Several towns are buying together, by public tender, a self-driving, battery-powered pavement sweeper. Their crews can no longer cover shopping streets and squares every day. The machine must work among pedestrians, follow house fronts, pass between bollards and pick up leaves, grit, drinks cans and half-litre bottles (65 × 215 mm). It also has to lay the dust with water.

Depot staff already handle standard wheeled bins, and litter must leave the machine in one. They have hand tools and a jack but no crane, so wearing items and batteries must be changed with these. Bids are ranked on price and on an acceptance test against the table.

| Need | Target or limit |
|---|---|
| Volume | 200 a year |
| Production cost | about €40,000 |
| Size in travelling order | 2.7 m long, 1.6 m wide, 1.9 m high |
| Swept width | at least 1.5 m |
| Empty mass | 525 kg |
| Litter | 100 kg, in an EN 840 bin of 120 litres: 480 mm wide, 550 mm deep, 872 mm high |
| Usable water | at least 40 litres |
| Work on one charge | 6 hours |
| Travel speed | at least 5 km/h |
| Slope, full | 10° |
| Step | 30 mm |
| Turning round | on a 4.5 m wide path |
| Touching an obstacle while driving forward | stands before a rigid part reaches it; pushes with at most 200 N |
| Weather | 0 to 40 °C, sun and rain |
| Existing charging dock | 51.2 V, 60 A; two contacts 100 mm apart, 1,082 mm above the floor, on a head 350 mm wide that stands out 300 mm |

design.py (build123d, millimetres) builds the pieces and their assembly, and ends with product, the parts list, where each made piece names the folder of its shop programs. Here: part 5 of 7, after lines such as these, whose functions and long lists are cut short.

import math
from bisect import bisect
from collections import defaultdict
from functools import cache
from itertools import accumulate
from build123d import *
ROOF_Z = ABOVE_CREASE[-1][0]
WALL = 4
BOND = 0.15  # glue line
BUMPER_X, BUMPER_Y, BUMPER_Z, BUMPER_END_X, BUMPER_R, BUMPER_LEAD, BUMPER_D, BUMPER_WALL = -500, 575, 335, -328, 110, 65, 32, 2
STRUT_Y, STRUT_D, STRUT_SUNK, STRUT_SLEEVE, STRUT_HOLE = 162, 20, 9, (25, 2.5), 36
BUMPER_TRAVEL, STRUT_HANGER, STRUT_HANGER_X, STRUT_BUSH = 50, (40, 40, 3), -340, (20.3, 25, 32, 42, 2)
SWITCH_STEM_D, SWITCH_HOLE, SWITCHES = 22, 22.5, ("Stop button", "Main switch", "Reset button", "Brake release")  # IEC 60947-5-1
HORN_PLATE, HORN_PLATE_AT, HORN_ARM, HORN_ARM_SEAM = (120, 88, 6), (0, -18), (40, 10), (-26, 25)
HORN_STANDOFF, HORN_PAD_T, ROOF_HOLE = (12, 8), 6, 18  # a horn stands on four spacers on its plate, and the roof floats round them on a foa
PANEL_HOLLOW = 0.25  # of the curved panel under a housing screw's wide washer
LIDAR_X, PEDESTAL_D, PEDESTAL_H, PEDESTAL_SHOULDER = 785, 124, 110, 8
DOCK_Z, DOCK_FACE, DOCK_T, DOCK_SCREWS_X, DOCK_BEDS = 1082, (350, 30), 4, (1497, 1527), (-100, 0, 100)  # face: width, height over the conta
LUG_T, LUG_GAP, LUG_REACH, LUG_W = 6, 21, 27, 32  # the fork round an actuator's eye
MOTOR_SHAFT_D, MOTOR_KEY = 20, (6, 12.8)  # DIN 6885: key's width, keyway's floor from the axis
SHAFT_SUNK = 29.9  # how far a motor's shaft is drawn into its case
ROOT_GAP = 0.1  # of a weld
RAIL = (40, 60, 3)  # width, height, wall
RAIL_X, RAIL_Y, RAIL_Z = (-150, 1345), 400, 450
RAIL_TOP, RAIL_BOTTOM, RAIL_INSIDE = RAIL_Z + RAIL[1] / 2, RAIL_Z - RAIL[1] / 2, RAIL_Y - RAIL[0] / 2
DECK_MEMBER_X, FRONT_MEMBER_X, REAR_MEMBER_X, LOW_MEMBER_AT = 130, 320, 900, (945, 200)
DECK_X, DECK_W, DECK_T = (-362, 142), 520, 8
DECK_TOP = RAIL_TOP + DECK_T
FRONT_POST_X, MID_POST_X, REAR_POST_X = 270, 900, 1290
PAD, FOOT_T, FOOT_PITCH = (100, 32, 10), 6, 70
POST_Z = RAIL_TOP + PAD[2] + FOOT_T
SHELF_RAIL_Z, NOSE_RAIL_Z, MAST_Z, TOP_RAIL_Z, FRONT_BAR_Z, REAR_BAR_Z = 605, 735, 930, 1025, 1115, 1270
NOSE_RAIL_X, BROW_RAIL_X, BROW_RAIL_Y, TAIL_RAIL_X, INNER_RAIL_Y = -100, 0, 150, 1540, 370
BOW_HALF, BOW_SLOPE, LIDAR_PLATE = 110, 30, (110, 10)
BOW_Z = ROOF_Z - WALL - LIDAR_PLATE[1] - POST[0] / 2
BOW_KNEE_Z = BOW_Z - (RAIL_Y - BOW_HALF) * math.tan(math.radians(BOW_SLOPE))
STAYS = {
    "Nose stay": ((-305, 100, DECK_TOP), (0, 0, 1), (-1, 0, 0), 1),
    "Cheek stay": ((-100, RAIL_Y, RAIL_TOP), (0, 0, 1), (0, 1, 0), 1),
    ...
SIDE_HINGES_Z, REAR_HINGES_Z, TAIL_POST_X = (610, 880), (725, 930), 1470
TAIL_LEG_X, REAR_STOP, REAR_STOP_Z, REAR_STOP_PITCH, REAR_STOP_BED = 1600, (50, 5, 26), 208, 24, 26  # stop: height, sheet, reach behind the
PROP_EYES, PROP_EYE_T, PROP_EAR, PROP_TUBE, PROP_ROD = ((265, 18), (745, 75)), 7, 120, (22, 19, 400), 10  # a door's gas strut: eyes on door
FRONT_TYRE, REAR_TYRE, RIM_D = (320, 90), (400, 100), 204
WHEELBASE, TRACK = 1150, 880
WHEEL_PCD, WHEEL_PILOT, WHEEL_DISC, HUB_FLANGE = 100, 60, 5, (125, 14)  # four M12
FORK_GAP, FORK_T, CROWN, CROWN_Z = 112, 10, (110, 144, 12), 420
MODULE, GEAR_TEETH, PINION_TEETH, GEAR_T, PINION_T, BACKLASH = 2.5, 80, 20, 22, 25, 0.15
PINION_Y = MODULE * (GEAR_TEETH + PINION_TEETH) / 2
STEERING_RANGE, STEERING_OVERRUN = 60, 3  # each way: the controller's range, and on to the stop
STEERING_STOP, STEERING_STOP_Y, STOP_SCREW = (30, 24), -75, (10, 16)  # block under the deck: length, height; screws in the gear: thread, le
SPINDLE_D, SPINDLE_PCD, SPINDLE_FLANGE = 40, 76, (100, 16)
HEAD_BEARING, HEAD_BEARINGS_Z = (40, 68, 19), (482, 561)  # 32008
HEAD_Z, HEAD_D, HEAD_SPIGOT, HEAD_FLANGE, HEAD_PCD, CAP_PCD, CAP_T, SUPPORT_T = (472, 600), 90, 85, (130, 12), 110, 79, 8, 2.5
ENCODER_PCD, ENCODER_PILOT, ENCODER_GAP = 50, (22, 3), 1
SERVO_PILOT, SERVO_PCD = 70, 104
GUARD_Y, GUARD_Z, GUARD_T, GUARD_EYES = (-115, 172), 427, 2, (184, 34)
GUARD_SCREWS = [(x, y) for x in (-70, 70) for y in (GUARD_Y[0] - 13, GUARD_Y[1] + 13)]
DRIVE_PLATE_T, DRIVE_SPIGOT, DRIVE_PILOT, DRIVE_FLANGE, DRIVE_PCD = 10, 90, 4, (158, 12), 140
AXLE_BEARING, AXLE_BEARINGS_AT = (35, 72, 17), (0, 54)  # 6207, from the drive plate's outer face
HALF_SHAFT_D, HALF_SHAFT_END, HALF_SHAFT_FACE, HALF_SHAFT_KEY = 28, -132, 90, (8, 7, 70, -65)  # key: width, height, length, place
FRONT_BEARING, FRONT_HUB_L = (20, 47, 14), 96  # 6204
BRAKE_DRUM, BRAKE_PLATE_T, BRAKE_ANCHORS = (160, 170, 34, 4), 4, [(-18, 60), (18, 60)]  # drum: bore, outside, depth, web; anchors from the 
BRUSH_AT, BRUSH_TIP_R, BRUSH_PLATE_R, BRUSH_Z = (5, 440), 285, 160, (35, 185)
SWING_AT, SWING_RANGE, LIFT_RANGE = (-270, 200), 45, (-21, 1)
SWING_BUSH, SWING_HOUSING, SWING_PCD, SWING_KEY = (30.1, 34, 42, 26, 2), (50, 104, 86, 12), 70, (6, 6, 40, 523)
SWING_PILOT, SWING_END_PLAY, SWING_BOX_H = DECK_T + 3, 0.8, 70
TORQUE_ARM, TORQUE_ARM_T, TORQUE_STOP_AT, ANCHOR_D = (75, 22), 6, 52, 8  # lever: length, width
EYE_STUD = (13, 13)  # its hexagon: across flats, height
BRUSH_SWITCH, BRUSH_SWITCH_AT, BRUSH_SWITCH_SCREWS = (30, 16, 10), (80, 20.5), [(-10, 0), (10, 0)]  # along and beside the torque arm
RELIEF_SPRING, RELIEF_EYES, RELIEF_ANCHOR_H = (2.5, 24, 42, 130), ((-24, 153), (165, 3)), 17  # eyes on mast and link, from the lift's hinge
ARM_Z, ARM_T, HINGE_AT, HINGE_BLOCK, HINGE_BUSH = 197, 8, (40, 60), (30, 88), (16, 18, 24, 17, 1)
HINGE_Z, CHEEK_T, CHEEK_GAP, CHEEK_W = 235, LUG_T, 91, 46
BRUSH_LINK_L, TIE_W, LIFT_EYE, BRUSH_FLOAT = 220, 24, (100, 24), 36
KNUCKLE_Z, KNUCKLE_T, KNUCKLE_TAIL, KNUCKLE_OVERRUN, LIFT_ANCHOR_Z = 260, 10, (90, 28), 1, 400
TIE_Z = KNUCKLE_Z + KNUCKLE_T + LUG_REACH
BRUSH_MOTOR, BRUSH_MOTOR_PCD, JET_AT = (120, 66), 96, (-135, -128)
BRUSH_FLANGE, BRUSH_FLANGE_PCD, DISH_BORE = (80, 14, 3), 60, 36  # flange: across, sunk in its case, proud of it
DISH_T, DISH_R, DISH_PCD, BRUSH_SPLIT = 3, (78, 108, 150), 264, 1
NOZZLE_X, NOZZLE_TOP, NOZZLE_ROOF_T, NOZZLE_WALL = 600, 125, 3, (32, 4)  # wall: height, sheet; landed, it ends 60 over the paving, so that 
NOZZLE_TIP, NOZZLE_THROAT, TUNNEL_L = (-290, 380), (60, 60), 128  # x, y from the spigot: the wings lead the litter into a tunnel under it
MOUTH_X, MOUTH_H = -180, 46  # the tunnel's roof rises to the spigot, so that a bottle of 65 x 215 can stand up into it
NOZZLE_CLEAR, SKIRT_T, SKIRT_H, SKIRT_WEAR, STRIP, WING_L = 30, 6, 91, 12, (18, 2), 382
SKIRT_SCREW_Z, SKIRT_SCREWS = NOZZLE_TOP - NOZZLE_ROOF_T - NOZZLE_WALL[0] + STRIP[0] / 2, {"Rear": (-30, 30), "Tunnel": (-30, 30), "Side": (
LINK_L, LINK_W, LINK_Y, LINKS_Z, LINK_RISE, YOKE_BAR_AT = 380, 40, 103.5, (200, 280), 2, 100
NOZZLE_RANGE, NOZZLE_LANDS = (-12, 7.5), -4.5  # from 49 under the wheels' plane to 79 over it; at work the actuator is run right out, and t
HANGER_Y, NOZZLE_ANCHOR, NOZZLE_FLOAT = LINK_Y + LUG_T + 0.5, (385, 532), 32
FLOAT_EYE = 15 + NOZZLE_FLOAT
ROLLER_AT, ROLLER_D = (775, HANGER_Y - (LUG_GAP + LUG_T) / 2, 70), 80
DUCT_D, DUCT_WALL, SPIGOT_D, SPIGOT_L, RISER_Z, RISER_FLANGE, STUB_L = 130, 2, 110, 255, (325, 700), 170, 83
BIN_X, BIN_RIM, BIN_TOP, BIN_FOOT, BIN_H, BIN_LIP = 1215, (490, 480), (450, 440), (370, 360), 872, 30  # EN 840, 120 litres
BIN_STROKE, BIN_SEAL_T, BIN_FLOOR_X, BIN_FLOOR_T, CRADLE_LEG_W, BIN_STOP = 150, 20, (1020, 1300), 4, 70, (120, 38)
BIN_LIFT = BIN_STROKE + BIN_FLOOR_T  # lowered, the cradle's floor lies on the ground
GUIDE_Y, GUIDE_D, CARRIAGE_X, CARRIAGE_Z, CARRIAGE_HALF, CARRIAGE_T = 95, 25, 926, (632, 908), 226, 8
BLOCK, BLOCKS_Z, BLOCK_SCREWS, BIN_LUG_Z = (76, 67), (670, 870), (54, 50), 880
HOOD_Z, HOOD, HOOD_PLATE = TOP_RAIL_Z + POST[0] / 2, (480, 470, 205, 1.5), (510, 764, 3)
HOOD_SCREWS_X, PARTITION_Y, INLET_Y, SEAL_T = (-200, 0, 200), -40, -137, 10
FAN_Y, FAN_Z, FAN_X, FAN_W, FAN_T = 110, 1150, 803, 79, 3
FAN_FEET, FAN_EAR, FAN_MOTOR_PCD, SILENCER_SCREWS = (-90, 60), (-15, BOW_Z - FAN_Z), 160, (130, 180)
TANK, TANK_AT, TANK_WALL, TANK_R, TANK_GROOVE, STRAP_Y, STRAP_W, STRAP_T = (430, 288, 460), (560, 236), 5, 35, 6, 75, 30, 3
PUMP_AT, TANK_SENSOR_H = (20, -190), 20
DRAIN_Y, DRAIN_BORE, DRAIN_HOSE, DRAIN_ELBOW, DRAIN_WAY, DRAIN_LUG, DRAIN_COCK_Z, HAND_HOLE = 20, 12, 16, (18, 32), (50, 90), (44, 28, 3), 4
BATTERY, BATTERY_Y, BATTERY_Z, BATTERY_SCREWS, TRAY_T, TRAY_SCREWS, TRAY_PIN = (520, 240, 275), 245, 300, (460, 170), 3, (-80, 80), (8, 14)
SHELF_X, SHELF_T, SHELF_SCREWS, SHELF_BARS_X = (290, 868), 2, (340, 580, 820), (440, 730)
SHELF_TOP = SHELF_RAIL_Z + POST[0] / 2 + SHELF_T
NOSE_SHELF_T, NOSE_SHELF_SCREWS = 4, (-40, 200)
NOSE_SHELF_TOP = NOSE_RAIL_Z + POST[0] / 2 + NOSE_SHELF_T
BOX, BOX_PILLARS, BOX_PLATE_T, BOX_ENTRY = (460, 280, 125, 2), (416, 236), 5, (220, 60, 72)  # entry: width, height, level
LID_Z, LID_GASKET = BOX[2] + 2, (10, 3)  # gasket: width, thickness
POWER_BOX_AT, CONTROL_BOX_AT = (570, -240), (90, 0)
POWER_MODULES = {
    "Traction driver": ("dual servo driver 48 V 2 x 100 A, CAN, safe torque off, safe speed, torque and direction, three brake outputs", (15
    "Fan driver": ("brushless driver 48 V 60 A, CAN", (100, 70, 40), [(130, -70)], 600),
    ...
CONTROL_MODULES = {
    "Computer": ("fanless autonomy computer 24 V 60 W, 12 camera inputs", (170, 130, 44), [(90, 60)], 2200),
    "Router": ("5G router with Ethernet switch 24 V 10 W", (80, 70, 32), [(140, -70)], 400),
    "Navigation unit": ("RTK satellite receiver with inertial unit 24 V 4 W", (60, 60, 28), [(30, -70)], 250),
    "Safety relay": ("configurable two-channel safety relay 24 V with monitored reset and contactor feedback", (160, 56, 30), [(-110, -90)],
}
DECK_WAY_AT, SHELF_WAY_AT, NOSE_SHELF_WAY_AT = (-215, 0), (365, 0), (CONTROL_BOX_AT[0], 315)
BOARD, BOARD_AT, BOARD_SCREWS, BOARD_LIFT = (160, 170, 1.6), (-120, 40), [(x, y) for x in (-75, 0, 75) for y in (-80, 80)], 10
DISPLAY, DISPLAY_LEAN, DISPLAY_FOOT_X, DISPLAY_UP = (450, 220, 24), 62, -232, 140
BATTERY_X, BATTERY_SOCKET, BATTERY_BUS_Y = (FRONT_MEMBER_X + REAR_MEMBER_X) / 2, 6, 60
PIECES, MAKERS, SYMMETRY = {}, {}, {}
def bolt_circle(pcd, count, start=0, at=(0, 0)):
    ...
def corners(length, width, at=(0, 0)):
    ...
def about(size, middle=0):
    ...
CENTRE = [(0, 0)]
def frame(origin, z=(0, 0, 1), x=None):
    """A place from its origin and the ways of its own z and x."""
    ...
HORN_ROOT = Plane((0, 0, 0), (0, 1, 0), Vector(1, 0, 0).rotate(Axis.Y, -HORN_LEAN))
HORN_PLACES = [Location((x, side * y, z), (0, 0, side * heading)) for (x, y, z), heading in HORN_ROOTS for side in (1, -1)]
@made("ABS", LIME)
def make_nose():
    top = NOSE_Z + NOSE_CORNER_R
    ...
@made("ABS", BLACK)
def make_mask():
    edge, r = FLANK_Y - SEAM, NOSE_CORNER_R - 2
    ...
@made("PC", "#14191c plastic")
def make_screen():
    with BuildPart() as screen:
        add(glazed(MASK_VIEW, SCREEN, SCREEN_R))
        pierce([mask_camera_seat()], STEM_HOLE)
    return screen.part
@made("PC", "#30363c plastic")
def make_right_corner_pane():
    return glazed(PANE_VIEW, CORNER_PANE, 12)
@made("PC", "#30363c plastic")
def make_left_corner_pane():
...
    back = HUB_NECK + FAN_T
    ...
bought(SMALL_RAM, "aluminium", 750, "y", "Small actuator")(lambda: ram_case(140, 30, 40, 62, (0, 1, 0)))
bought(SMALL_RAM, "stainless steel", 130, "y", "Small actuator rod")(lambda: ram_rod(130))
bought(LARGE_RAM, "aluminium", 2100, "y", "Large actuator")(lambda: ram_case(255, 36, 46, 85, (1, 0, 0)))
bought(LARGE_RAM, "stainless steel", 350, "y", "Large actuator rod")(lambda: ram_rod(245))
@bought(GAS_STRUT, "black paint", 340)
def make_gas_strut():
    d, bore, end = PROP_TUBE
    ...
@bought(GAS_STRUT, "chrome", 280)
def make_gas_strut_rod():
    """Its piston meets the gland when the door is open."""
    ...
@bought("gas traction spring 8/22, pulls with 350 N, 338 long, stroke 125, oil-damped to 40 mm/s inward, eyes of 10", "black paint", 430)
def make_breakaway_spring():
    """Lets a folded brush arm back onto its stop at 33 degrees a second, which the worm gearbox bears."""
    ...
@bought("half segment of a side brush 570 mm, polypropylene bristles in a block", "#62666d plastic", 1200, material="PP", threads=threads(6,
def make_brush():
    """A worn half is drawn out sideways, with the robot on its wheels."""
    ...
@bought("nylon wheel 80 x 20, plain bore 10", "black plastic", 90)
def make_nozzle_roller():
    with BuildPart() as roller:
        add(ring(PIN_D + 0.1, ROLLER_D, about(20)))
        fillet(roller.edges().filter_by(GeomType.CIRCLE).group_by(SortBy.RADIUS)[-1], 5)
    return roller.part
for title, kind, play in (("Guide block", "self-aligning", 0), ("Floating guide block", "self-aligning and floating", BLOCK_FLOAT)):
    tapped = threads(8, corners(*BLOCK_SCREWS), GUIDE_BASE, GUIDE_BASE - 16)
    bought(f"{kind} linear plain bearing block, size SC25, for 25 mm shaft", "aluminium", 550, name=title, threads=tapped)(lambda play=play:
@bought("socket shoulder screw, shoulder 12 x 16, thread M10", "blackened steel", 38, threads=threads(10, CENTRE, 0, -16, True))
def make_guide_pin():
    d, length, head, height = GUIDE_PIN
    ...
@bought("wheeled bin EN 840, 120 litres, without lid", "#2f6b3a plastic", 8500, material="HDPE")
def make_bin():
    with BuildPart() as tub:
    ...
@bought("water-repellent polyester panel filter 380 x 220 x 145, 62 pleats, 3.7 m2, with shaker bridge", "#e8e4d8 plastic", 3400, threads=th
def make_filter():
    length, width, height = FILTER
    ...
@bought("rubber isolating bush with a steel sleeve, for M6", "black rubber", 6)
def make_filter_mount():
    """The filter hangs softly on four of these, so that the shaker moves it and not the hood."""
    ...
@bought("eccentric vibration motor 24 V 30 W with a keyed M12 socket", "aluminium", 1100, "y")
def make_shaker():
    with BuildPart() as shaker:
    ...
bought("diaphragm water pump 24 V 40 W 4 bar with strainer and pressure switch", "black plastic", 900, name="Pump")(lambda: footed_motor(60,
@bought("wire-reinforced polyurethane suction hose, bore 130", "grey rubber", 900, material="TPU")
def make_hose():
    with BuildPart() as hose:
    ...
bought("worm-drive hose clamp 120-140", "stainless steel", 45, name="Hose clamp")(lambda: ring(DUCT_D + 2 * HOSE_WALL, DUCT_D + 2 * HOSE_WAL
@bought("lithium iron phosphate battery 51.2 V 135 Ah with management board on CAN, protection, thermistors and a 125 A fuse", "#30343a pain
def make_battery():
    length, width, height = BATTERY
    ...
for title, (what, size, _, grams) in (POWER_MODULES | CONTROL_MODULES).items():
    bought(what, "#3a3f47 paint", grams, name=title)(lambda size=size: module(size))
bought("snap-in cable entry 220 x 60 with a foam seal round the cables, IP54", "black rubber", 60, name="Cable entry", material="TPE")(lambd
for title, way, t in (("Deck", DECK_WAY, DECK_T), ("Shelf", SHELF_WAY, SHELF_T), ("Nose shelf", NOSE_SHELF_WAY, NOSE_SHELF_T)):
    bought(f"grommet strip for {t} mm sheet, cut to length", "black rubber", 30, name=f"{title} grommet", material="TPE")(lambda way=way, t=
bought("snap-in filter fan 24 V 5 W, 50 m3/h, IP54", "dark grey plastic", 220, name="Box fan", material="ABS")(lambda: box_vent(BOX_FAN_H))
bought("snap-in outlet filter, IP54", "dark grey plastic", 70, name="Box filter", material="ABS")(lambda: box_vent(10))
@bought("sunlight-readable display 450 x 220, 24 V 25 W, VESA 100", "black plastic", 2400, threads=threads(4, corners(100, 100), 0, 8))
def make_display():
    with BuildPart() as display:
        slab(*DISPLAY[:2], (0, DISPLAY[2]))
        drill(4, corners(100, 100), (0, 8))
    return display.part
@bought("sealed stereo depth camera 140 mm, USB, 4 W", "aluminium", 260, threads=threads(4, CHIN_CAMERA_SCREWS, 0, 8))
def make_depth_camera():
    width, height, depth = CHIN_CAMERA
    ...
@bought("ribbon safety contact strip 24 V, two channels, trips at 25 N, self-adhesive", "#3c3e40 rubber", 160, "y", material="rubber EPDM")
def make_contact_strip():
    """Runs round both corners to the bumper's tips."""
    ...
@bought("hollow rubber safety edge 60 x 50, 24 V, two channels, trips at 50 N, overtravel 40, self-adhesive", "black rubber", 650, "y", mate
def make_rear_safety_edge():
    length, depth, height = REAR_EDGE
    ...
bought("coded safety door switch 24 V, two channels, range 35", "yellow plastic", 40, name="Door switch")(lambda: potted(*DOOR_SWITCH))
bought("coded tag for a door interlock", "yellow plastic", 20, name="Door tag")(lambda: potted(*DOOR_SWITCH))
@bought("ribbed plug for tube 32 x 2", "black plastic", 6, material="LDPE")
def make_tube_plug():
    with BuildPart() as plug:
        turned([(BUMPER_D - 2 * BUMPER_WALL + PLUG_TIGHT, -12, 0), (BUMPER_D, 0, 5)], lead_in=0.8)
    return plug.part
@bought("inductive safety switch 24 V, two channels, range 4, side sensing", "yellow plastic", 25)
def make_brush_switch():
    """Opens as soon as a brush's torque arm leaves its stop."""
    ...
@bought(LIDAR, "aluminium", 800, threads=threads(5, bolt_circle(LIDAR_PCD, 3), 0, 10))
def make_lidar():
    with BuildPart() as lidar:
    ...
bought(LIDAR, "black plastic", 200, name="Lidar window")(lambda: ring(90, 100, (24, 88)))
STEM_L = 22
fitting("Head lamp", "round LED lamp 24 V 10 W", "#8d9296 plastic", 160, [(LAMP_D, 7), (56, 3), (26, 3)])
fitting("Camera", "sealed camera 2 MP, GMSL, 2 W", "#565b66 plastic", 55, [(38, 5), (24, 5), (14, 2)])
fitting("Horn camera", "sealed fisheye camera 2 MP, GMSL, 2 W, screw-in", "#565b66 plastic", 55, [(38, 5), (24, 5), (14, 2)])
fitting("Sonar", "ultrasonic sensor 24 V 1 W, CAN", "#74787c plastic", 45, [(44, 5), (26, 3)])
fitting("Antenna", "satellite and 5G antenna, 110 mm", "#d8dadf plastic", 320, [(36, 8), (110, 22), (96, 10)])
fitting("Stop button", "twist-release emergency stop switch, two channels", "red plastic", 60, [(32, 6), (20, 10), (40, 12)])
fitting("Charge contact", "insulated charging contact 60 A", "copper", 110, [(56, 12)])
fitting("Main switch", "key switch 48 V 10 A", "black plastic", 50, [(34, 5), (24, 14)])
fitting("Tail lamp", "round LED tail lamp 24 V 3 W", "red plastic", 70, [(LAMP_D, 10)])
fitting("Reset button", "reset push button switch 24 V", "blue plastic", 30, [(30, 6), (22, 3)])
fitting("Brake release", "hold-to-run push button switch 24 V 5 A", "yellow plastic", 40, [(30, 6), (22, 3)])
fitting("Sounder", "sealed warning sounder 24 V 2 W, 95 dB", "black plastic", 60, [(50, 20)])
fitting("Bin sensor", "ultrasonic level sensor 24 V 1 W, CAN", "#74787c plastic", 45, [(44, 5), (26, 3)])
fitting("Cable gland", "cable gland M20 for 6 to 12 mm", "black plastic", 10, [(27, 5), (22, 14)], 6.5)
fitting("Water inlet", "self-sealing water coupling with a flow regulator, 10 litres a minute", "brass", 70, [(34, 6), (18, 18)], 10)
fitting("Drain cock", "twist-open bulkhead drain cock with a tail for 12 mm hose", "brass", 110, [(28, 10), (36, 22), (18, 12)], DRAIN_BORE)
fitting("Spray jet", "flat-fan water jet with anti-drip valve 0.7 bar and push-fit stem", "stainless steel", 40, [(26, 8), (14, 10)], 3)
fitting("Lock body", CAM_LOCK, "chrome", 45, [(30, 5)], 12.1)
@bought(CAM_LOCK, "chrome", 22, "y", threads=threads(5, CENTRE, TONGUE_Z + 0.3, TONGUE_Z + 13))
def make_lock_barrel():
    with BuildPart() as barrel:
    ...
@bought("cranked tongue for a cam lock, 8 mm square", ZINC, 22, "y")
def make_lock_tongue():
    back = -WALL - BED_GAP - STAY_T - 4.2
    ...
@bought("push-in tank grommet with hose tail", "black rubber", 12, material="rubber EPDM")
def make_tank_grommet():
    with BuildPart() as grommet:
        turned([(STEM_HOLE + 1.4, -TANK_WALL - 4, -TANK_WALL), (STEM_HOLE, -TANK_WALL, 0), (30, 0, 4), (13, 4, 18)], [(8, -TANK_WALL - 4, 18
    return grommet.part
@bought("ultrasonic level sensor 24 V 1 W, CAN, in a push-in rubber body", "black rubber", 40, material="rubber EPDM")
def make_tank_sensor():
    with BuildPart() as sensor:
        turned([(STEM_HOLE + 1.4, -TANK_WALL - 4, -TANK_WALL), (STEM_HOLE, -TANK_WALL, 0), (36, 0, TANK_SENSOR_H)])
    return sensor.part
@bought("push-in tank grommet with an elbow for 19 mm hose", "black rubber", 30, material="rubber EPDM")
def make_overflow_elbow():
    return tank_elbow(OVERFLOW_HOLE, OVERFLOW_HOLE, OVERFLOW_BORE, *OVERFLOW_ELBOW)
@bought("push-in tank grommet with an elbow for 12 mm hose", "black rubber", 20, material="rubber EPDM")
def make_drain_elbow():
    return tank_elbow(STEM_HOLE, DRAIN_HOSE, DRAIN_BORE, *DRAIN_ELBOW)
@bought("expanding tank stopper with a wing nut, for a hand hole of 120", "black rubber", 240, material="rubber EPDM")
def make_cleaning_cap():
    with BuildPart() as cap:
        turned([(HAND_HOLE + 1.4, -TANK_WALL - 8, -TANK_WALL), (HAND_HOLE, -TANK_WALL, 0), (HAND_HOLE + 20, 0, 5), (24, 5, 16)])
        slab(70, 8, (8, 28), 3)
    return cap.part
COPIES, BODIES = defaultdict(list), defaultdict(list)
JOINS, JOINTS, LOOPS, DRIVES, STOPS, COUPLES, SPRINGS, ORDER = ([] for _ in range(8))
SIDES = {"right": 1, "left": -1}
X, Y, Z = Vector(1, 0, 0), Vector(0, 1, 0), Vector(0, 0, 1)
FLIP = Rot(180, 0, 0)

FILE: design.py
class Station:
    """Where pieces are fitted: in a frame of its own, on one side of the robot, to one body, in one list of steps."""

    def __init__(self, base=Location(), side=1, body="chassis", steps=ORDER):
        self.base, self.side, self.body, self.steps = base, side, body, steps

    def at(self, place=Location(), side=None, body=None):
        return Station(self.base * place, side or self.side, body or self.body, self.steps)

    def both(self, place=Location()):
        return [self.at(place, side) for side in SIDES.values()]

    def point(self, p=(0, 0, 0)):
        x, y, z = (self.base * Pos(*p)).position
        return [round(x, 4), round(self.side * y, 4), round(z, 4)]

    def way(self, v):
        x, y, z = (self.base * Pos(*v)).position - self.base.position
        return [round(x, 7), round(self.side * y, 7), round(z, 7)]

    def place(self, piece, place):
        """Enters a copy and gives its name."""
        plane = Plane(self.base * place)
        if self.side < 0:
            flip, axis = lambda v: Vector(v.X, -v.Y, v.Z), SYMMETRY[piece]
            plane = Plane(flip(plane.origin), flip(plane.x_dir) * (-1 if axis == "x" else 1), flip(plane.z_dir) * (-1 if axis == "z" else 1))
        COPIES[piece].append(plane.location)
        BODIES[self.body].append(f"{piece}-{len(COPIES[piece])}")
        return BODIES[self.body][-1]

    def step(self, names, way, travel, then=()):
        """One step of the order; `then` are further moves on the way out, in the robot's own axes."""
        path = [self.way(Vector(way) * travel), *([x, self.side * y, z] for x, y, z in then)]
        self.steps.append({"put": list(names), **({"path": path} if then else {"from": self.way(way), "travel": travel})})
        return names

    def put(self, piece, place=Location(), way=None, travel=60, then=(), **joins):
        """Fits one copy, which comes from `way` or else along its own z, and joins it: weld=[...], press=..."""
        name = self.place(piece, place)
        self.step([name], way or Plane(place).z_dir, travel, then)
        for kind, others in joins.items():
            JOINS.extend([name, other, kind] for other in ([others] if isinstance(others, str) else others))
        return name

    def several(self, piece, face, points, travel=30, then=(), **joins):
        names = self.step([self.place(piece, face * Pos(*p)) for p in points], Plane(face).z_dir, travel, then)
        JOINS.extend([name, other, kind] for kind, other in joins.items() for name in names)
        return names

    def screws(self, d, length, face, points=CENTRE, kind="Cap screw", then=()):
        # Every screw goes in with medium threadlocker, which is listed as no join
        return self.several(screw_piece(kind, d, length), face, points, length + 2, then)

    def rivet_nuts(self, into, face, points=CENTRE):
        self.several("Rivet nut", face, points, 16, crimp=into)

    def end_screw(self, face, d=8):
        washer = self.put(f"End washer M{d}", face, travel=10)
        self.screws(d, {8: 20, 10: 25}[d], face * Pos(0, 0, d / 2))
        return washer

    def pin(self, piece, middle, then=()):
        """A headed pin through what lies about `middle`, and its clip."""
        grip = PIN_GRIPS[piece]
        pin = self.put(piece, middle * Pos(0, 0, grip / 2 - 0.15), travel=grip + 8, then=then)
        seat = middle * Pos(0, 0, -grip / 2 - 0.15) * FLIP
        self.put("Large clip" if piece == "Arm pin" else "Small clip", seat, -Plane(seat).x_dir, 20, snap=pin)

    def fitting(self, piece, seat, through=WALL + 0.2, nut_way=()):
        name = self.put(piece, seat, travel=STEM_L + 3)
        self.put("Switch nut" if piece in SWITCHES else "Panel nut", seat * Pos(0, 0, -through) * FLIP, travel=STEM_L, then=nut_way)
        return name

    def bond(self, piece, reach, panel):
        """Bonds a stay to the inside of a panel."""
        inward = -Plane(bed_seat(*reach)).z_dir
        bed = self.put("Adhesive", bed_seat(*reach), inward, 20, glue=panel)
        return self.put(piece, reach_to_skin(*reach)[0], inward, 20, glue=bed)

    def housing(self, piece, cameras, screws, leads, panel, way):
        """Screws a camera housing to a panel from inside; its cameras' leads pass grommets."""
        for seat in leads:
            self.put("Lead grommet", seat.offset(-WALL).location * FLIP, travel=10, snap=panel)
        bench = self.aside(piece.lower())
        cover = bench.at(side=1).put(piece)
        for seat in screws:
            bench.rivet_nuts(cover, seat.offset(BOND).location * FLIP)
        for seat in cameras:
            bench.put("Camera", seat.location, travel=STEM_L + 3)
        self.bring(piece.lower(), way)
        for seat in screws:
            self.screws(6, 16, seat.offset(-WALL - PANEL_HOLLOW).location * FLIP, kind="Washer screw")

    def stick(self, piece, seat, panel):
        """Beds a small unit on the inside of a panel."""
        bed = self.put("Adhesive", seat, -Plane(seat).z_dir, 20, glue=panel)
        return self.put(piece, seat * FLIP, travel=20, glue=bed)

    def aside(self, name, body=None):
        """A station for a group that is built aside; bring() then fits it."""
        self.steps.append({"group": name, "steps": []})
        return Station(self.base, self.side, body or self.body, self.steps[-1]["steps"])

    def bring(self, name, *moves, **more):
        self.steps.append({"put": ["@" + name], "path": [self.way(move) for move in moves], **more})

    def joint(self, name, on, at, axis, kind="hinge", **more):
        """A joint whose moving body has its name; mirrored hinges turn in mirror image."""
        axis = Vector(axis) * (self.side if kind == "hinge" else 1)
        JOINTS.append({"name": name, "type": kind, "on": on, "moves": name, "at": self.point(at), "axis": self.way(axis), **more})

    def bearing(self, number, place, way, inner_body, outer_body, travel=40):
        rings = self.at(body=inner_body).place(f"Inner ring {number}", place), self.at(body=outer_body).place(f"Outer ring {number}", place)
        return self.step(rings, way, travel)

    def actuator(self, name, on, moves, anchor, eye, motor_side):
        """A small actuator between two pins; it swings on the first and closes a loop at the second."""
        along = (Vector(eye) - Vector(anchor)).normalized()
        axis = along.cross(motor_side).normalized()
        case = self.at(body=f"{name} pivot").place("Small actuator", frame(anchor, along, axis.cross(along)))
        rod = self.at(body=f"{name} stroke").place("Small actuator rod", frame(eye, along, axis.cross(along)))
        self.step([case, rod], axis.cross(along), 40)
        for body, at in ((on, anchor), (moves, eye)):
            self.at(body=body).pin("Clevis pin", frame(at, axis, -motor_side))
        self.joint(f"{name} pivot", on, anchor, axis)
        self.joint(f"{name} stroke", f"{name} pivot", anchor, along, "slide")
        LOOPS.append({"between": [f"{name} stroke", moves], "at": self.point(eye), "axis": self.way(axis)})
        return [case, rod]


def drive(joint, by, rated, peak, speed, brake=False):
    DRIVES.append({"joint": joint, "by": list(by), "rated": rated, "peak": peak, "speed": speed, "brake": brake})


def across(x, z, top=Z):
    """For a tube that lies across the robot."""
    return frame((x, 0, z), top, Y)


def standing(x, y, z):
    """For a plate whose x runs rearward and whose y runs up."""
    return frame((x, y, z), -Y, X)


def hanging(x, y, z):
    return frame((x, y, z), Y, X)


def flipped(points):
    """The same points, for a face that is turned over."""
    return [(x, -y) for x, y in points]


def stay_nuts(station, into, *names):
    for name in names:
        station.rivet_nuts(into, frame(*STAYS[name][:2]))


FORK = about(LUG_GAP + LUG_T)


def build_chassis(line):
    sides = line.both()
    rails = [s.put("Side rail", Pos(0, RAIL_Y, RAIL_Z)) for s in sides]
    bearers = [line.put("Deck member", across(x, RAIL_Z), weld=rails) for x in (-DECK_MEMBER_X, DECK_MEMBER_X)]
    front = line.put("Front member", across(FRONT_MEMBER_X, RAIL_Z), weld=rails)
    rear = line.put("Rear member", across(REAR_MEMBER_X, RAIL_Z), weld=rails)
    deck = line.put("Deck", Pos(0, 0, DECK_TOP - DECK_T / 2), weld=bearers)
    line.put("Steering stop", standing(0, STEERING_STOP_Y, RAIL_TOP - STEERING_STOP[1] / 2), -Z, weld=deck)
    plates = [s.put("Drive plate", standing(0, RAIL_INSIDE - DRIVE_PLATE_T / 2, 0), -Z, weld=[rail, rear]) for s, rail in zip(sides, rails)]
    line.put("Low member", across(*LOW_MEMBER_AT), -Z, 120, weld=plates)
    line.put("Drain lug", DRAIN_LUG_AT, Y, weld=rails[0])
    for member, x in ((front, FRONT_MEMBER_X), (rear, REAR_MEMBER_X)):
        line.several("Tray pin", Pos(x, 0, RAIL_BOTTOM + RAIL[2] + 1) * FLIP, [(0, -BATTERY_Y), (0, BATTERY_Y)], weld=member)
    guides = []
    for s, rail in zip(sides, rails):
        for x in (FRONT_POST_X, MID_POST_X, REAR_POST_X):
            s.put("Post pad", Pos(x, RAIL_Y, RAIL_TOP + PAD[2] / 2), weld=rail)
        s.put("Nozzle hanger", hanging(FRONT_MEMBER_X, HANGER_Y, RAIL_BOTTOM), -Z, weld=front)
        s.put("Nozzle anchor", standing(FRONT_MEMBER_X, FORK[1], RAIL_TOP), Z, weld=front)
        for piece, x, under, way in (("Bumper hanger", STRUT_HANGER_X, deck, -X), ("Rear bumper hanger", DECK_MEMBER_X, bearers[1], X)):
            hanger = s.put(piece, frame((x, STRUT_Y, 0), X, Z), -Z, weld=under)
            guides.append((s, hanger, frame((x, STRUT_Y, BUMPER_Z), way)))
        s.put("Bin anchor", frame((REAR_MEMBER_X + RAIL[0] / 2, FORK[1], RAIL_Z), Y, Z), X, weld=rear)
    for s, rail in zip(sides, rails):
        stay_nuts(s, rail, "Cheek stay", "Door striker")
    for s, hanger, axis in guides:
        s.put("Strut bush" if s.side > 0 else "Wide strut bush", axis * Pos(0, 0, STRUT_HANGER[1] / 2), press=hanger)
    for member, x in ((front, FRONT_MEMBER_X), (rear, REAR_MEMBER_X)):
        line.rivet_nuts(member, Pos(x, 0, RAIL_BOTTOM) * FLIP, [(0, y) for y in TRAY_SCREWS_Y])
    line.put("Deck grommet", Pos(*DECK_WAY_AT, DECK_TOP), travel=15, snap=deck)


def build_rear_wheel(line, hand):
    name = f"{hand} wheel"
    fixed = line.at(frame((WHEELBASE, RAIL_INSIDE, REAR_TYRE[0] / 2), Y, -X), SIDES[hand])
    wheel = fixed.at(body=name)
    # Built on the bench: each bearing is pressed on by its inner ring, while its outer ring slides home on wet retainer
    bench = fixed.aside(f"{hand} axle")
    turning = bench.at(body=name)
    shaft = turning.put("Half shaft")
    outer = bench.bearing(6207, Pos(0, 0, AXLE_BEARINGS_AT[1]), -Z, name, "chassis", 200)
    turning.put("Bearing spacer", way=-Z, travel=200)
    housing = bench.put("Axle housing", way=-Z, travel=200)
    inner = bench.bearing(6207, Pos(0, 0, AXLE_BEARINGS_AT[0]), -Z, name, "chassis", 150)
    JOINS.extend(join for rings in (inner, outer) for join in ([rings[0], shaft, "press"], [rings[1], housing, "glue"]))
    turning.put("Axle nut", Pos(0, 0, AXLE_BEARINGS_AT[0]) * FLIP, travel=130)
    turning.put("Axle key", frame((HALF_SHAFT_D / 2 - 4, 0, HALF_SHAFT_KEY[3]), X, Z))
    fixed.bring(f"{hand} axle", 130 * Z)
    motor = fixed.step([fixed.place("Traction motor", Location()), wheel.place("Traction output", Location())], -Z, 130, [(400, 0, 0)])
    for x, y in bolt_circle(DRIVE_PCD, 4, 45):
        fixed.screws(10, 40, Pos(x, y, DRIVE_FLANGE[1]), then=[(-x, 0, 0), (0, 80, 0)])
    JOINS.append([motor[1], shaft, "clamp"])
    wheel.step([wheel.place(piece, Pos(0, 0, TRACK / 2 - RAIL_INSIDE)) for piece in ("Rear rim", "Rear tyre")], Z, 110)
    wheel.screws(12, 20, Pos(0, 0, HALF_SHAFT_FACE + WHEEL_DISC), bolt_circle(WHEEL_PCD, 4, 45), "Bolt")
    fixed.joint(name, "chassis", (0, 0, 0), Z)
    drive(name, motor, 172, 300, 450, True)


def build_steering(line):
    unit = line.at(body="steering")
    head = line.put("Steering head")
    line.screws(8, 20, Pos(0, 0, DECK_TOP + HEAD_FLANGE[1]), bolt_circle(HEAD_PCD, 6))
    lower = line.bearing(32008, Pos(0, 0, HEAD_BEARINGS_Z[0]), -Z, "steering", "chassis")
    line.put("Lip seal", Pos(0, 0, HEAD_Z[0] + 1), -Z, press=head)
    fork = unit.aside("fork")
    crown = fork.put("Fork crown", Pos(0, 0, CROWN_Z + CROWN[2] / 2))
    for s, piece in zip(fork.both(), ("Braked fork leg", "Fork leg")):
        s.put(piece, hanging(0, (FORK_GAP + FORK_T) / 2, CROWN_Z), -Z, weld=crown)
    gear = fork.put("Steering gear", Pos(0, 0, GEAR_Z))
    fork.put("Steering spindle")
    fork.screws(10, 50, Pos(0, 0, CROWN_Z) * FLIP, bolt_circle(SPINDLE_PCD, 6))
    fork.screws(*STOP_SCREW, Pos(0, 0, GEAR_Z + GEAR_T), stop_screws())
    unit.bring("fork", -180 * Z)
    upper = line.bearing(32008, Pos(0, 0, HEAD_BEARINGS_Z[1]), Z, "steering", "chassis", 45)
    JOINS.extend([rings[1], head, "press"] for rings in (lower, upper))
    unit.put("Support washer", Pos(0, 0, HEAD_BEARINGS_Z[1] + HEAD_BEARING[2]))
    unit.put("Lock nut", Pos(0, 0, HEAD_BEARINGS_Z[1] + HEAD_BEARING[2] + SUPPORT_T))
    unit.put("Encoder magnet", Pos(0, 0, SPINDLE_THREAD[1]))
    cap = Pos(0, 0, HEAD_Z[1] + CAP_T)
    line.put("Head cap", Pos(0, 0, HEAD_Z[1]))
    line.screws(5, 20, cap, bolt_circle(CAP_PCD, 3))
    line.put("Steering encoder", cap)
    line.screws(4, 12, cap * Pos(0, 0, 4), bolt_circle(ENCODER_PCD, 3, 60))
    servo = line.at(Pos(0, PINION_Y, 0))
    geared = servo.aside("steering servo")
    turning = geared.at(Rot(0, 0, 180 / PINION_TEETH), body="steering pinion")
    motor = geared.step([geared.place("Steering motor", Pos(0, 0, DECK_TOP)), turning.place("Steering shaft", Pos(0, 0, DECK_TOP + SHAFT_SUNK) * FLIP)], Z, 10)
    pinion = turning.put("Steering pinion", Pos(0, 0, PINION_Z), -Z)
    turning.end_screw(Pos(0, 0, PINION_Z) * FLIP)
    servo.bring("steering servo", 90 * Z)
    servo.screws(6, 16, Pos(0, 0, DECK_TOP + 10), bolt_circle(SERVO_PCD, 4, 45))
    line.put("Gear guard", way=-Z, travel=360)
    line.screws(6, 10, Pos(0, 0, RAIL_TOP - GUARD_T) * FLIP, flipped(GUARD_SCREWS))

    axis = unit.at(frame((0, 0, FRONT_TYRE[0] / 2), -Y, X))
    fixed = axis.aside("front wheel")
    wheel = fixed.at(body="front wheel")
    hub = wheel.put("Front hub")
    fixed.put("Front axle", travel=110)
    for end in (Location(), FLIP):
        _, outer = fixed.at(end).bearing(6204, Pos(0, 0, FRONT_HUB_L / 2 - FRONT_BEARING[2]), Z, "steering", "front wheel")
        JOINS.append([outer, hub, "press"])
        fixed.put("Axle spacer", end)
    wheel.step([wheel.place(piece, Location()) for piece in ("Front rim", "Front tyre")], Z, 110)
    wheel.screws(12, 20, Pos(0, 0, WHEEL_DISC / 2), bolt_circle(WHEEL_PCD, 4, 45), "Bolt")
    drum, anchored = Pos(0, 0, -WHEEL_DISC / 2 - HUB_FLANGE[1]) * FLIP, Pos(0, 0, -FORK_GAP / 2)
    wheel.put("Brake drum", drum)
    wheel.screws(8, 16, drum * Pos(0, 0, BRAKE_DRUM[3]), bolt_circle(WHEEL_PCD, 4), "Button screw")
    fixed.put("Front brake", anchored, -Z)
    unit.bring("front wheel", -200 * Z)
    axis.screws(8, 20, anchored * Pos(0, 0, -FORK_T) * FLIP, flipped(BRAKE_ANCHORS))
    for end in (Location(), FLIP):
        axis.screws(12, 30, end * Pos(0, 0, FORK_GAP / 2 + FORK_T), kind="Bolt")
    line.joint("steering", "chassis", (0, 0, DECK_TOP), Z, range=[-STEERING_RANGE, STEERING_RANGE])
    line.joint("steering pinion", "chassis", (0, PINION_Y, DECK_TOP), Z)
    axis.joint("front wheel", "steering", (0, 0, 0), -Z)
    COUPLES.append({"follows": "steering pinion", "drive": "steering", "ratio": -GEAR_TEETH / PINION_TEETH, "between": [pinion, gear]})
    drive("steering", motor, 70, 180, 60)


def build_brush(line, hand):
    breakaway, swing, lift, carrier, tie, spin = (f"{hand} brush {axis}" for axis in ("breakaway", "swing", "lift", "carrier", "tie", "spin"))
    fixed = line.at(Pos(*SWING_AT), SIDES[hand])
    bushed = fixed.aside(f"{hand} swing housing")
    housing = bushed.put("Swing housing", Pos(0, 0, RAIL_TOP))
    for seat in (Pos(0, 0, RAIL_TOP + SWING_PILOT), Pos(0, 0, RAIL_TOP - SWING_HOUSING[1]) * FLIP):
        bushed.put("Swing bush", seat, press=housing)
    fixed.bring(f"{hand} swing housing", -60 * Z)
    fixed.screws(6, 20, Pos(0, 0, RAIL_TOP - SWING_HOUSING[3]) * FLIP, bolt_circle(SWING_PCD, 4, 45))
    stop = fixed.screws(10, 16, Pos(TORQUE_STOP + DECK_TOP * Z))
    fixed.put("Brush switch", BRUSH_SWITCH_SEAT)
    fixed.screws(4, 16, BRUSH_SWITCH_SEAT * Pos(0, 0, BRUSH_SWITCH[2]), BRUSH_SWITCH_SCREWS)
    box = fixed.at(Pos(0, 0, SWING_BOX_Z)).aside(f"{hand} swing gearbox", breakaway)
    worm = box.step([box.place("Swing motor", Rot(0, 0, SWING_RANGE)), box.at(body=swing).place("Swing output", Location())], Z, 40)
    lever = box.put("Torque arm", Rot(0, 0, TORQUE_HEADING) * Pos(0, 0, -TORQUE_ARM_T / 2), -Z)
    box.screws(6, 16, Pos(0, 0, -TORQUE_ARM_T) * FLIP, flipped(bolt_circle(SWING_PCD, 4, 45 + SWING_RANGE)), "Button screw")
    box.put("Eye stud", Rot(0, 0, TORQUE_HEADING) * Pos(TORQUE_ARM[0], 0))
    fixed.bring(f"{hand} swing gearbox", 40 * Z)

    (x, y), top = HINGE_AT, KNUCKLE_Z + KNUCKLE_T
    knuckle = fixed.aside(f"{hand} brush gear", swing)
    base = knuckle.put("Knuckle plate", Pos(0, 0, top - KNUCKLE_T / 2))
    knuckle.put("Swing post", weld=base)
    for cheek_y in CHEEKS_Y:
        knuckle.put("Knuckle cheek", hanging(x, cheek_y, KNUCKLE_Z), -Z, weld=base)
    for fork_y in FORK:
        knuckle.put("Knuckle mast", standing(x, y + fork_y, top), Z, weld=base)
    knuckle.put("Actuator lug", standing(x, CHEEKS_Y[0], top), Z, weld=base)
    knuckle.put("Post key", frame((MOTOR_SHAFT_D / 2 - 3.5, 0, SWING_KEY[3]), X, Z), travel=20)
    hinges = [hanging(at, y, HINGE_Z) for at in (x, x + BRUSH_LINK_L)]
    link = knuckle.aside(f"{hand} brush link", lift)
    blocks = [link.put("Hinge block", hinges[0])]
    webs = [link.put("Brush link", standing(x, y + fork_y, HINGE_Z), X, weld=blocks[0]) for fork_y in FORK]
    blocks.append(link.put("Hinge block", hinges[1], X, weld=webs))
    for hinge, into in zip(hinges, blocks):
        for end in (Location(), FLIP):
            link.put("Hinge bush", hinge * end * Pos(0, 0, HINGE_BLOCK[1] / 2), press=into)
    knuckle.bring(f"{hand} brush link", -60 * Z)
    knuckle.pin("Arm pin", hinges[0])

    arm = knuckle.aside(f"{hand} brush arm", carrier)
    head = arm.at(BRUSH_HEAD)
    blade = head.put("Brush arm", Pos(0, 0, ARM_Z + ARM_T / 2))
    for piece, cheek_y in zip(("Inner arm cheek", "Outer arm cheek"), CHEEKS_Y):
        arm.put(piece, standing(x + BRUSH_LINK_L, cheek_y, HINGE_Z), Z, weld=blade)
    head.fitting("Spray jet", Pos(*JET_AT, ARM_Z) * FLIP, ARM_T)
    disc = head.at(body=spin)
    motor = head.step([head.place("Brush motor", Pos(0, 0, ARM_Z)), disc.place("Brush shaft", Pos(0, 0, BRUSH_HUB_Z))], -Z, 30)
    head.screws(8, 20, Pos(0, 0, ARM_Z + ARM_T), bolt_circle(BRUSH_MOTOR_PCD, 4, 45), "Button screw")
    brush = disc.aside(f"{hand} brush")
    brush.put("Brush dish", Pos(0, 0, BRUSH_HUB_Z - DISH_T))
    for turn in (0, 180):
        brush.at(Rot(0, 0, turn)).put("Brush", way=Y, travel=200)
    brush.screws(6, 16, Pos(0, 0, BRUSH_Z[1] + DISH_T), bolt_circle(DISH_PCD, 6, 30), "Button screw")
    disc.bring(f"{hand} brush", -140 * Z)
    disc.screws(6, 12, Pos(0, 0, BRUSH_HUB_Z - DISH_T) * FLIP, bolt_circle(BRUSH_FLANGE_PCD, 4, 45), "Button screw")
    knuckle.bring(f"{hand} brush arm", -110 * Z)
    arm = knuckle.at(body=carrier)
    arm.pin("Arm pin", hinges[1] * FLIP)
    tie_y = CHEEKS_Y[0] + LUG_T + 0.5
    knuckle.at(body=tie).put("Tie link", standing(x, tie_y, TIE_Z), X)
    for station, at in ((knuckle, x), (arm, x + BRUSH_LINK_L)):
        station.pin("Link pin", frame((at, (CHEEKS_Y[0] + tie_y) / 2, TIE_Z), -Y, -Z))
    ram = knuckle.actuator(f"{hand} brush actuator", swing, lift, (x, y, LIFT_ANCHOR_Z), (x + LIFT_EYE[0], y, HINGE_Z + LIFT_EYE[1]), X)
    hook_relief_spring(knuckle, swing, lift)
    fixed.bring(f"{hand} brush gear", -220 * Z)
    fixed.at(body=swing).end_screw(Pos(0, 0, SWING_BOX_Z + SWING_BOX_H + 1))
    fixed.joint(breakaway, "chassis", (0, 0, SWING_BOX_Z - TORQUE_ARM_T), Z, range=[-SWING_RANGE - KNUCKLE_OVERRUN, 0], after={swing: SWING_RANGE})
    fixed.joint(swing, breakaway, (0, 0, SWING_KEY[3]), Z, range=[0, SWING_RANGE])
    fixed.joint(lift, swing, (x, y, HINGE_Z), -Y, range=list(LIFT_RANGE))
    fixed.joint(carrier, lift, (x + BRUSH_LINK_L, y, HINGE_Z), -Y)
    fixed.joint(tie, swing, (x, tie_y, TIE_Z), -Y)
    head.joint(spin, carrier, (0, 0, ARM_Z - BRUSH_MOTOR[1]), Z)
    LOOPS.append({"between": [tie, carrier], "at": fixed.point((x + BRUSH_LINK_L, tie_y, TIE_Z)), "axis": [0, 1, 0]})
    STOPS.append({"joint": breakaway, "at": 0, "between": [lever, *stop]})
    STOPS.append({"joint": breakaway, "at": -SWING_RANGE - KNUCKLE_OVERRUN, "between": [base, base.replace("Knuckle plate", "Bumper hanger")]})
    drive(swing, worm, 35, 60, 20, True)
    drive(lift, ram, 60, 85, 5, True)  # 750 N on a lever of 82 mm at the least
    drive(spin, motor, 14, 30, 720)


def hook_relief_spring(knuckle, *bodies):
    """Between the outer mast and the outer link, it carries most of the brush head's weight."""
    feet = [Vector(HINGE_AT[0] + x, HINGE_AT[1] + FORK[1] + LUG_T / 2, HINGE_Z + z) for x, z in RELIEF_EYES]
    for body, foot in zip(bodies, feet):
        knuckle.at(body=body).put("Short spring anchor", frame(foot, Y), travel=20)
    along = (feet[1] - feet[0]).normalized()
    ends = [(feet[0] + feet[1]) / 2 + RELIEF_ANCHOR_H * Y + along * half for half in about(RELIEF_SPRING_L)]
    spring = knuckle.put("Relief spring", frame(ends[0], along, Y.cross(along)), Y, 30)
    SPRINGS.append({"copy": spring, **{key: [body, knuckle.point(end)] for key, body, end in zip(("from", "to"), bodies, ends)}})


def hook_breakaway_spring(line):
    """One damped gas spring between the two torque arms pulls both onto their stops."""
    x, _, z = SPRING_ANCHOR_AT + (EYE_STUD[1] + PROP_EYE_T / 2) * Z
    left, right = ([x, y, z] for y in about(BREAKAWAY_SPRING_L))
    spring = line.put("Breakaway spring", frame(left, Y, X), Z)
    SPRINGS.append({"copy": spring, "from": ["left brush breakaway", left], "to": ["right brush breakaway", right]})
    for k, (hand, side) in enumerate(SIDES.items(), 1):
        line.at(side=side, body=f"{hand} brush breakaway").put("Small clip", Pos(*right) * Pos(0, 0, PROP_EYE_T / 2 + 0.5), -X, 20, snap=f"Eye stud-{k}")


def build_nozzle(line):
    pivot, (low, high) = FRONT_MEMBER_X, LINKS_Z
    for body, z in (("lower yoke", low), ("nozzle lift", high)):
        yoke = line.at(Pos(pivot, 0, z) * Rot(0, -LINK_RISE, 0)).aside(body, body)
        bar = yoke.put("Yoke bar", across(YOKE_BAR_AT, 0))
        for s in yoke.both():
            s.put("Nozzle link", standing(0, LINK_Y, 0), Y, weld=bar)
            if z == high:
                s.put("Float lug", standing(YOKE_BAR_AT, FORK[1], HALF_POST), Z, weld=bar)
        line.bring(body, 80 * X)
        for s in line.both():
            s.pin("Link pin", hanging(pivot, (LINK_Y + HANGER_Y) / 2, z))
    mouth = line.aside("nozzle", "nozzle")
    roof = mouth.put("Nozzle roof", Pos(NOZZLE_X, 0, NOZZLE_TOP - NOZZLE_ROOF_T / 2))
    back = mouth.put("Nozzle back", frame((NOZZLE_X + NOZZLE_THROAT[0] - DUCT_WALL / 2, 0, NOZZLE_TOP + MOUTH_H / 2), X, Z), Z, weld=roof)
    cheeks = [s.put("Nozzle cheek", standing(NOZZLE_X, NOZZLE_THROAT[1] - DUCT_WALL / 2, NOZZLE_TOP), Z, weld=[roof, back]) for s in mouth.both()]
    for s, piece in zip(mouth.both(), ("Nozzle wall", "Left nozzle wall")):
        s.put(piece, NOZZLE_WALL_AT, -Z, weld=roof)
    hood = mouth.put("Nozzle hood", Pos(NOZZLE_X, 0, NOZZLE_TOP + ROOT_GAP), weld=[back, *cheeks])
    mouth.put("Nozzle spigot", Pos(NOZZLE_X, 0, NOZZLE_TOP + ROOT_GAP + MOUTH_H + DUCT_WALL), weld=hood)
    for s in mouth.both():
        for piece, y in zip(("Roller arm", "Nozzle upright"), FORK):
            s.put(piece, standing(NOZZLE_X, ROLLER_AT[1] + y, NOZZLE_TOP), Z, weld=roof)
    for which, seat in SKIRT_SEATS.items():
        wall = NOZZLE_WALL_AT * seat
        for s in [mouth] if which == "Rear" else mouth.both():
            s.put(f"{which} skirt", wall * Pos(0, 0, SKIRT_T / 2), -Z, 100)
            s.put(f"{which} strip", wall * Pos(0, 0, SKIRT_T + STRIP[1] / 2), -Z, 100)
            s.screws(5, 12, wall * Pos(0, 0, SKIRT_T + STRIP[1]), [(x, 0) for x in SKIRT_SCREWS[which]])
    for hand, side in SIDES.items():
        s = mouth.at(hanging(*ROLLER_AT), side)
        s.at(body=f"{hand} nozzle roller").put("Nozzle roller", way=X)
        s.pin("Clevis pin", Rot(0, 0, 180))
        s.joint(f"{hand} nozzle roller", "nozzle", (0, 0, 0), Z)
    line.bring("nozzle", -260 * Z)
    for s in line.at(body="nozzle").both():
        for x, z in NOZZLE_PINS:
            s.pin("Link pin", hanging(x, (LINK_Y + HANGER_Y) / 2, z))
    lower_pin, upper_pin = (line.point((x, 0, z)) for x, z in NOZZLE_PINS)
    line.joint("nozzle lift", "chassis", (pivot, 0, high), -Y, range=list(NOZZLE_RANGE))
    line.joint("nozzle", "nozzle lift", upper_pin, -Y)
    line.joint("lower yoke", "chassis", (pivot, 0, low), -Y)
    LOOPS.append({"between": ["lower yoke", "nozzle"], "at": lower_pin, "axis": [0, 1, 0]})
    anchor, eye = (NOZZLE_ANCHOR[0], 0, NOZZLE_ANCHOR[1]), yoke.point((YOKE_BAR_AT, 0, HALF_POST + FLOAT_EYE))
    drive("nozzle lift", line.actuator("nozzle actuator", "chassis", "nozzle lift", anchor, eye, X), 75, 100, 5, True)


def hinges_of(door):
    return zip([name for name, (which, _) in HINGES.items() if which == door], door_hinges(door))


def fit_hinge_arms(station, door, post):
    for name, hinge in hinges_of(door):
        station.put(f"{name} hinge arm", hinge.offset(HINGE_ARM_Z).location, X.rotate(Axis.Z, HINGE_POSTS[door][2]), weld=post)

def build_upper_frame(line):
    jig = line.aside("upper frame")
    sides, posts = jig.both(), {}
    for which, x in (("Front", FRONT_POST_X), ("Mid", MID_POST_X), ("Rear", REAR_POST_X)):
        posts[which] = [s.put(f"{which} post", frame((x, RAIL_Y, 0), X, Z), weld=s.put("Post foot", Pos(x, RAIL_Y, POST_Z - FOOT_T / 2))) for s in sides]
    front = jig.put("Cross bar", across(FRONT_POST_X, FRONT_BAR_Z), weld=posts["Front"])
    mast = jig.put("Mast bar", across(MID_POST_X, MAST_Z, -X), weld=posts["Mid"])
    rear = jig.put("Cross bar", across(REAR_POST_X, REAR_BAR_Z), weld=posts["Rear"])
    slopes, nuts, tail_legs = [], [], []
    for s, first, second, third in zip(sides, *posts.values()):
        top = s.put("Top rail", Pos(0, RAIL_Y, TOP_RAIL_Z), Y, weld=[first, second])
        shelf = s.put("Shelf rail", Pos(0, RAIL_Y, SHELF_RAIL_Z), Y, weld=[first, second])
        nose = s.put("Nose rail", Pos(0, RAIL_Y, NOSE_RAIL_Z), -X, weld=first)
        brow = s.put("Brow rail", Pos(0, BROW_RAIL_Y, FRONT_BAR_Z), -X, weld=front)
        hood = s.put("Hood rail", Pos(0, INNER_RAIL_Y, TOP_RAIL_Z), -Y, weld=[second, third])
        tail = s.put("Tail rail", Pos(0, INNER_RAIL_Y, SHELF_RAIL_Z), -Y, weld=third)
        leg = s.put("Bow leg", frame((LIDAR_X, RAIL_Y, BOW_KNEE_Z), X, -Z), weld=top)
        slopes.append(s.put("Bow slope", frame((LIDAR_X, BOW_HALF, BOW_Z), X, Y.rotate(Axis.X, -BOW_SLOPE)), weld=leg))
        nuts.append((s, shelf, nose, brow, hood, tail, leg, third))
        last = s.put("Tail post", frame((TAIL_POST_X, INNER_RAIL_Y, 0), X, Z), weld=[tail, hood])
        tail_legs.append(s.put("Tail leg", frame((TAIL_LEG_X, INNER_RAIL_Y, 0), -Y, Z), -Z, weld=tail))
        fit_hinge_arms(s, "side", third)
        s.put("Gas strut lug", door_hinges("side")[0].location * Pos(*PROP_EYES[1]), Y, weld=shelf)
    fit_hinge_arms(jig, "rear", last)
    for x in SHELF_BARS_X:
        jig.put("Cross bar", across(x, SHELF_RAIL_Z), weld=[row[1] for row in nuts])
    bow = jig.put("Bow top", across(LIDAR_X, BOW_Z, X), weld=slopes)
    jig.put("Lidar plate", Pos(LIDAR_X, 0, ROOF_Z - WALL - LIDAR_PLATE[1] / 2), weld=bow)
    bearers = [("Front", Z, [front, row[3]]) for row in nuts] + [("Rear", -Z, [rear])] * 2
    for place, (which, way, bars) in zip(HORN_PLACES, bearers):
        arm = jig.at(place).put(f"{which} horn arm", standing(0, 0, 0), way, weld=bars)
        jig.at(place).put("Horn plate", HORN_ROOT.offset(-HORN_STANDOFF[1] - HORN_PLATE[2] / 2).location, weld=arm)
    for s, shelf, nose, brow, hood, tail, leg, post in nuts:
        s.rivet_nuts(shelf, Pos(0, RAIL_Y, SHELF_RAIL_Z + HALF_POST), [(x, 0) for x in SHELF_SCREWS])
        s.rivet_nuts(nose, Pos(0, RAIL_Y, NOSE_RAIL_Z + HALF_POST), [(x, 0) for x in NOSE_SHELF_SCREWS])
        s.rivet_nuts(hood, Pos(BIN_X, INNER_RAIL_Y, HOOD_Z), [(x, 0) for x in HOOD_SCREWS_X])
        s.rivet_nuts(hood, Pos(0, INNER_RAIL_Y, HOOD_Z), [(x, 0) for x in DOCK_SCREWS_X])
        for into, name in ((nose, "Pillar"), (brow, "Upper mask"), (hood, "Upper tail"), (tail, "Lower tail"), (leg, "Arch")):
            stay_nuts(s, into, f"{name} stay")
        stay_nuts(s, post, "Upper flank stay", "Lower flank stay")
    for s, leg in zip(sides, tail_legs):
        s.rivet_nuts(leg, TAIL_LEG_FACE.location, REAR_STOP_SCREWS)
    jig.rivet_nuts(mast, across(MID_POST_X - HALF_POST, MAST_Z, -X), [(FAN_Y + y, 0) for y in FAN_FEET])
    jig.rivet_nuts(bow, across(LIDAR_X + HALF_POST, BOW_Z, X), [(FAN_Y + FAN_EAR[0], 0)])
    line.bring("upper frame", 300 * Z)
    for s in line.both():
        s.screws(8, 14, Pos(0, RAIL_Y, POST_Z), [(x, 0) for post in (FRONT_POST_X, MID_POST_X, REAR_POST_X) for x in about(FOOT_PITCH, post)])


def fit_pump(line):
    line.put("Pump", Pos(*PUMP_AT, DECK_TOP))
    line.screws(6, 16, Pos(*PUMP_AT, DECK_TOP + 8), PUMP_SCREWS)


def fit_batteries(line):
    """They go into the finished robot, the way they are changed."""
    for hand, s in zip(SIDES, line.both(Pos(BATTERY_X, BATTERY_Y, 0))):
        pack = s.aside(f"{hand} battery")
        pack.put("Battery tray", Pos(0, 0, BATTERY_Z - TRAY_T))
        pack.put("Battery", Pos(0, 0, BATTERY_Z), travel=130)
        pack.screws(8, 16, Pos(0, 0, BATTERY_Z - TRAY_T) * FLIP, corners(*BATTERY_SCREWS), "Button screw")
        s.bring(f"{hand} battery", -166 * Z, -50 * X, 500 * Y)
        s.screws(6, 16, Pos(0, 0, RAIL_BOTTOM - TRAY_T) * FLIP, corners(REAR_MEMBER_X - FRONT_MEMBER_X, 2 * TRAY_SCREWS[1]), then=[(0, 0, -140), (-40, 0, 0), (0, 500, 0)])


def build_bin_lift(line):
    cradle = line.aside("bin cradle", "bin lift")
    level = sum(CARRIAGE_Z) / 2
    back = cradle.put("Carriage plate", frame((CARRIAGE_X + CARRIAGE_T / 2, 0, 0), X))
    arms = [s.put("Cradle arm", standing(0, CARRIAGE_HALF + LUG_T / 2, 0), Y, weld=back) for s in cradle.both()]
    cradle.put("Cradle floor", Pos(sum(BIN_FLOOR_X) / 2, 0, BIN_LIFT - BIN_FLOOR_T / 2), -Z, weld=arms)
    for s in cradle.both():
        s.put("Actuator lug", frame((CARRIAGE_X + CARRIAGE_T, FORK[1], BIN_LUG_Z), Y, Z), X, weld=back)
    for s in cradle.both():
        for z in BLOCKS_Z:
            s.put("Guide block" if s.side > 0 else "Floating guide block", frame((REAR_MEMBER_X, GUIDE_Y, z), X), -X)
            s.screws(8, 20, frame((CARRIAGE_X + CARRIAGE_T, GUIDE_Y, z), X), corners(*BLOCK_SCREWS), "Button screw")
        s.at(body="chassis").put("Guide rod", Pos(REAR_MEMBER_X, GUIDE_Y, 0), -Z, 290)
    line.bring("bin cradle", 750 * X)
    ends = [(0, -GUIDE_Y), (0, GUIDE_Y)]
    line.screws(10, 25, Pos(REAR_MEMBER_X, 0, RAIL_TOP - RAIL[2]) * FLIP, ends, then=[(0, 0, -RAIL[1])])
    line.several("Guide pin", Pos(REAR_MEMBER_X, 0, GUIDE_TOP), ends, 60)
    moving = line.at(body="bin lift")
    ram = line.step([line.place("Large actuator", frame((BIN_RAM_X, 0, RAIL_Z), Z, -Y)), moving.place("Large actuator rod", Pos(BIN_RAM_X, 0, BIN_LUG_Z))], X, 60)
    line.pin("Clevis pin", frame((BIN_RAM_X, 0, RAIL_Z), -Y, -X))
    moving.pin("Clevis pin", frame((BIN_RAM_X, 0, BIN_LUG_Z), -Y, -X))
    line.joint("bin lift", "chassis", (REAR_MEMBER_X, GUIDE_Y, level), Z, "slide", range=[-BIN_STROKE, 0])
    drive("bin lift", ram, 2500, 2650, 10, True)  # the controller cuts it off at 3.2 A; it has no supply while a door is open


def cradle_lowered():
    return {copy: [0, 0, -BIN_STROKE] for copy in BODIES["bin lift"]}


def build_shelves(line):
    shelf = line.put("Shelf", Pos(0, 0, SHELF_TOP - SHELF_T), Y, 850)
    top = Pos(0, 0, SHELF_TOP)
    line.rivet_nuts(shelf, top, SHELF_NUTS)
    line.screws(6, 16, top, [(x, y) for x in SHELF_SCREWS for y in about(2 * RAIL_Y)])
    line.put("Shelf grommet", top * Pos(*SHELF_WAY_AT), travel=15, snap=shelf)
    nose = line.put("Nose shelf", Pos(0, 0, NOSE_SHELF_TOP - NOSE_SHELF_T / 2))
    line.rivet_nuts(nose, Pos(0, 0, NOSE_SHELF_TOP), NOSE_SHELF_NUTS)
    for s in line.both():
        s.put("Nose shelf grommet", Pos(*NOSE_SHELF_WAY_AT, NOSE_SHELF_TOP), travel=15, snap=nose)
    line.screws(6, 16, Pos(0, 0, NOSE_SHELF_TOP), [(x, y) for x in NOSE_SHELF_SCREWS for y in about(2 * RAIL_Y)])
    riser = line.at(Pos(NOZZLE_X, 0, 0)).aside("riser")
    pipe = riser.put("Riser", Pos(0, 0, RISER_Z[0]))
    riser.put("Riser flange", Pos(0, 0, SHELF_TOP + 1.5), travel=90, weld=pipe)
    riser.put("Riser wiper", Pos(0, 0, RISER_Z[0] + SEAL_T / 2), -Z, glue=pipe)
    line.bring("riser", 320 * Z)
    line.screws(6, 16, Pos(NOZZLE_X, 0, SHELF_TOP + 3), RISER_SCREWS)
    water = line.at(Pos(*TANK_AT, SHELF_TOP + TANK[2] / 2)).aside("tank")
    tank = water.put("Tank")
    for port, seat in TANK_PORTS.items():
        water.put({"vent": "Overflow elbow", "drain": "Drain elbow", "level": "Tank sensor"}.get(port, "Tank grommet"), seat.location, snap=tank)
    water.several("Tank strap", Pos(0, 0, -TANK[2] / 2), [(0, -STRAP_Y), (0, STRAP_Y)], TANK[2] + 20)
    line.bring("tank", 90 * Z, -15 * X, 440 * Z, -45 * X, 400 * Z)
    line.screws(6, 16, top * Pos(0, 0, STRAP_T), STRAP_SCREWS)
    line.put("Cleaning cap", water.base * HAND_HOLE_SEAT.location, snap=tank)
    line.fitting("Drain cock", DRAIN_LUG_AT * Pos(0, DRAIN_LUG[1], -DRAIN_LUG[2] / 2) * FLIP, DRAIN_LUG[2])


POWER_BOX = Pos(*POWER_BOX_AT, SHELF_TOP)
CONTROL_BOX = Pos(*CONTROL_BOX_AT, NOSE_SHELF_TOP) * Rot(0, 0, 90)
BOX_DECK = BOX[3] + BOX_PLATE_T
DISPLAY_STAND = Pos(DISPLAY_FOOT_X, 0, NOSE_SHELF_TOP)


def build_boxes(line):
    deck = Pos(0, 0, BOX_DECK)
    for place, which, modules in ((POWER_BOX, "Power", POWER_MODULES), (CONTROL_BOX, "Control", CONTROL_MODULES)):
        s = line.at(place)
        box = s.put("Box")
        bench = s.aside(f"{which.lower()} plate")
        bench.put(f"{which} plate", deck * Pos(0, 0, -BOX_PLATE_T / 2))
        for name, (_, size, places, _) in modules.items():
            for at in places:
                bench.put(name, deck * Pos(*at))
                bench.screws(4, 8, deck * Pos(0, 0, 4), module_screws(size, at))
        if which == "Control":
            under = deck * Pos(*BOARD_AT)
            bench.several("Board spacer", under, BOARD_SCREWS)
            bench.put("Sweeping controller", under * Pos(0, 0, BOARD_LIFT))
            bench.screws(3, 16, under * Pos(0, 0, BOARD_LIFT + BOARD[2]), BOARD_SCREWS)
        s.bring(f"{which.lower()} plate", 130 * Z)
        s.several("Pillar", deck, PILLARS, 145, [(0, -500, 0)] if which == "Power" else ())
        for seat in ENTRY_SEATS:
            s.put("Cable entry", seat.location, travel=10, snap=box)
        for piece, seat in zip(("Box fan", "Box filter"), VENT_SEATS):
            s.put(piece, seat.location, travel=10, then=[(0, 0, 200)], snap=box)
        lid = Pos(0, 0, LID_Z + BOX[3])
        bench = s.aside(f"{which.lower()} lid")
        cover = bench.put("Box lid", lid * FLIP)
        bench.put("Lid gasket", Pos(0, 0, LID_Z - LID_GASKET[1] / 2), -Z, glue=cover)
        s.bring(f"{which.lower()} lid", 30 * Z)
        s.screws(6, 12, lid, PILLARS)
    stand = line.at(DISPLAY_STAND).aside("display")
    stand.put("Display stand")
    stand.put("Display", DISPLAY_SEAT.location)
    stand.screws(4, 8, DISPLAY_SEAT.location * Pos(0, 0, -3) * FLIP, corners(100, 100))
    line.bring("display", -200 * X)
    line.screws(6, 12, Pos(0, 0, NOSE_SHELF_TOP + 3), STAND_SCREWS)


FAN = frame((FAN_X, FAN_Y, FAN_Z), X)
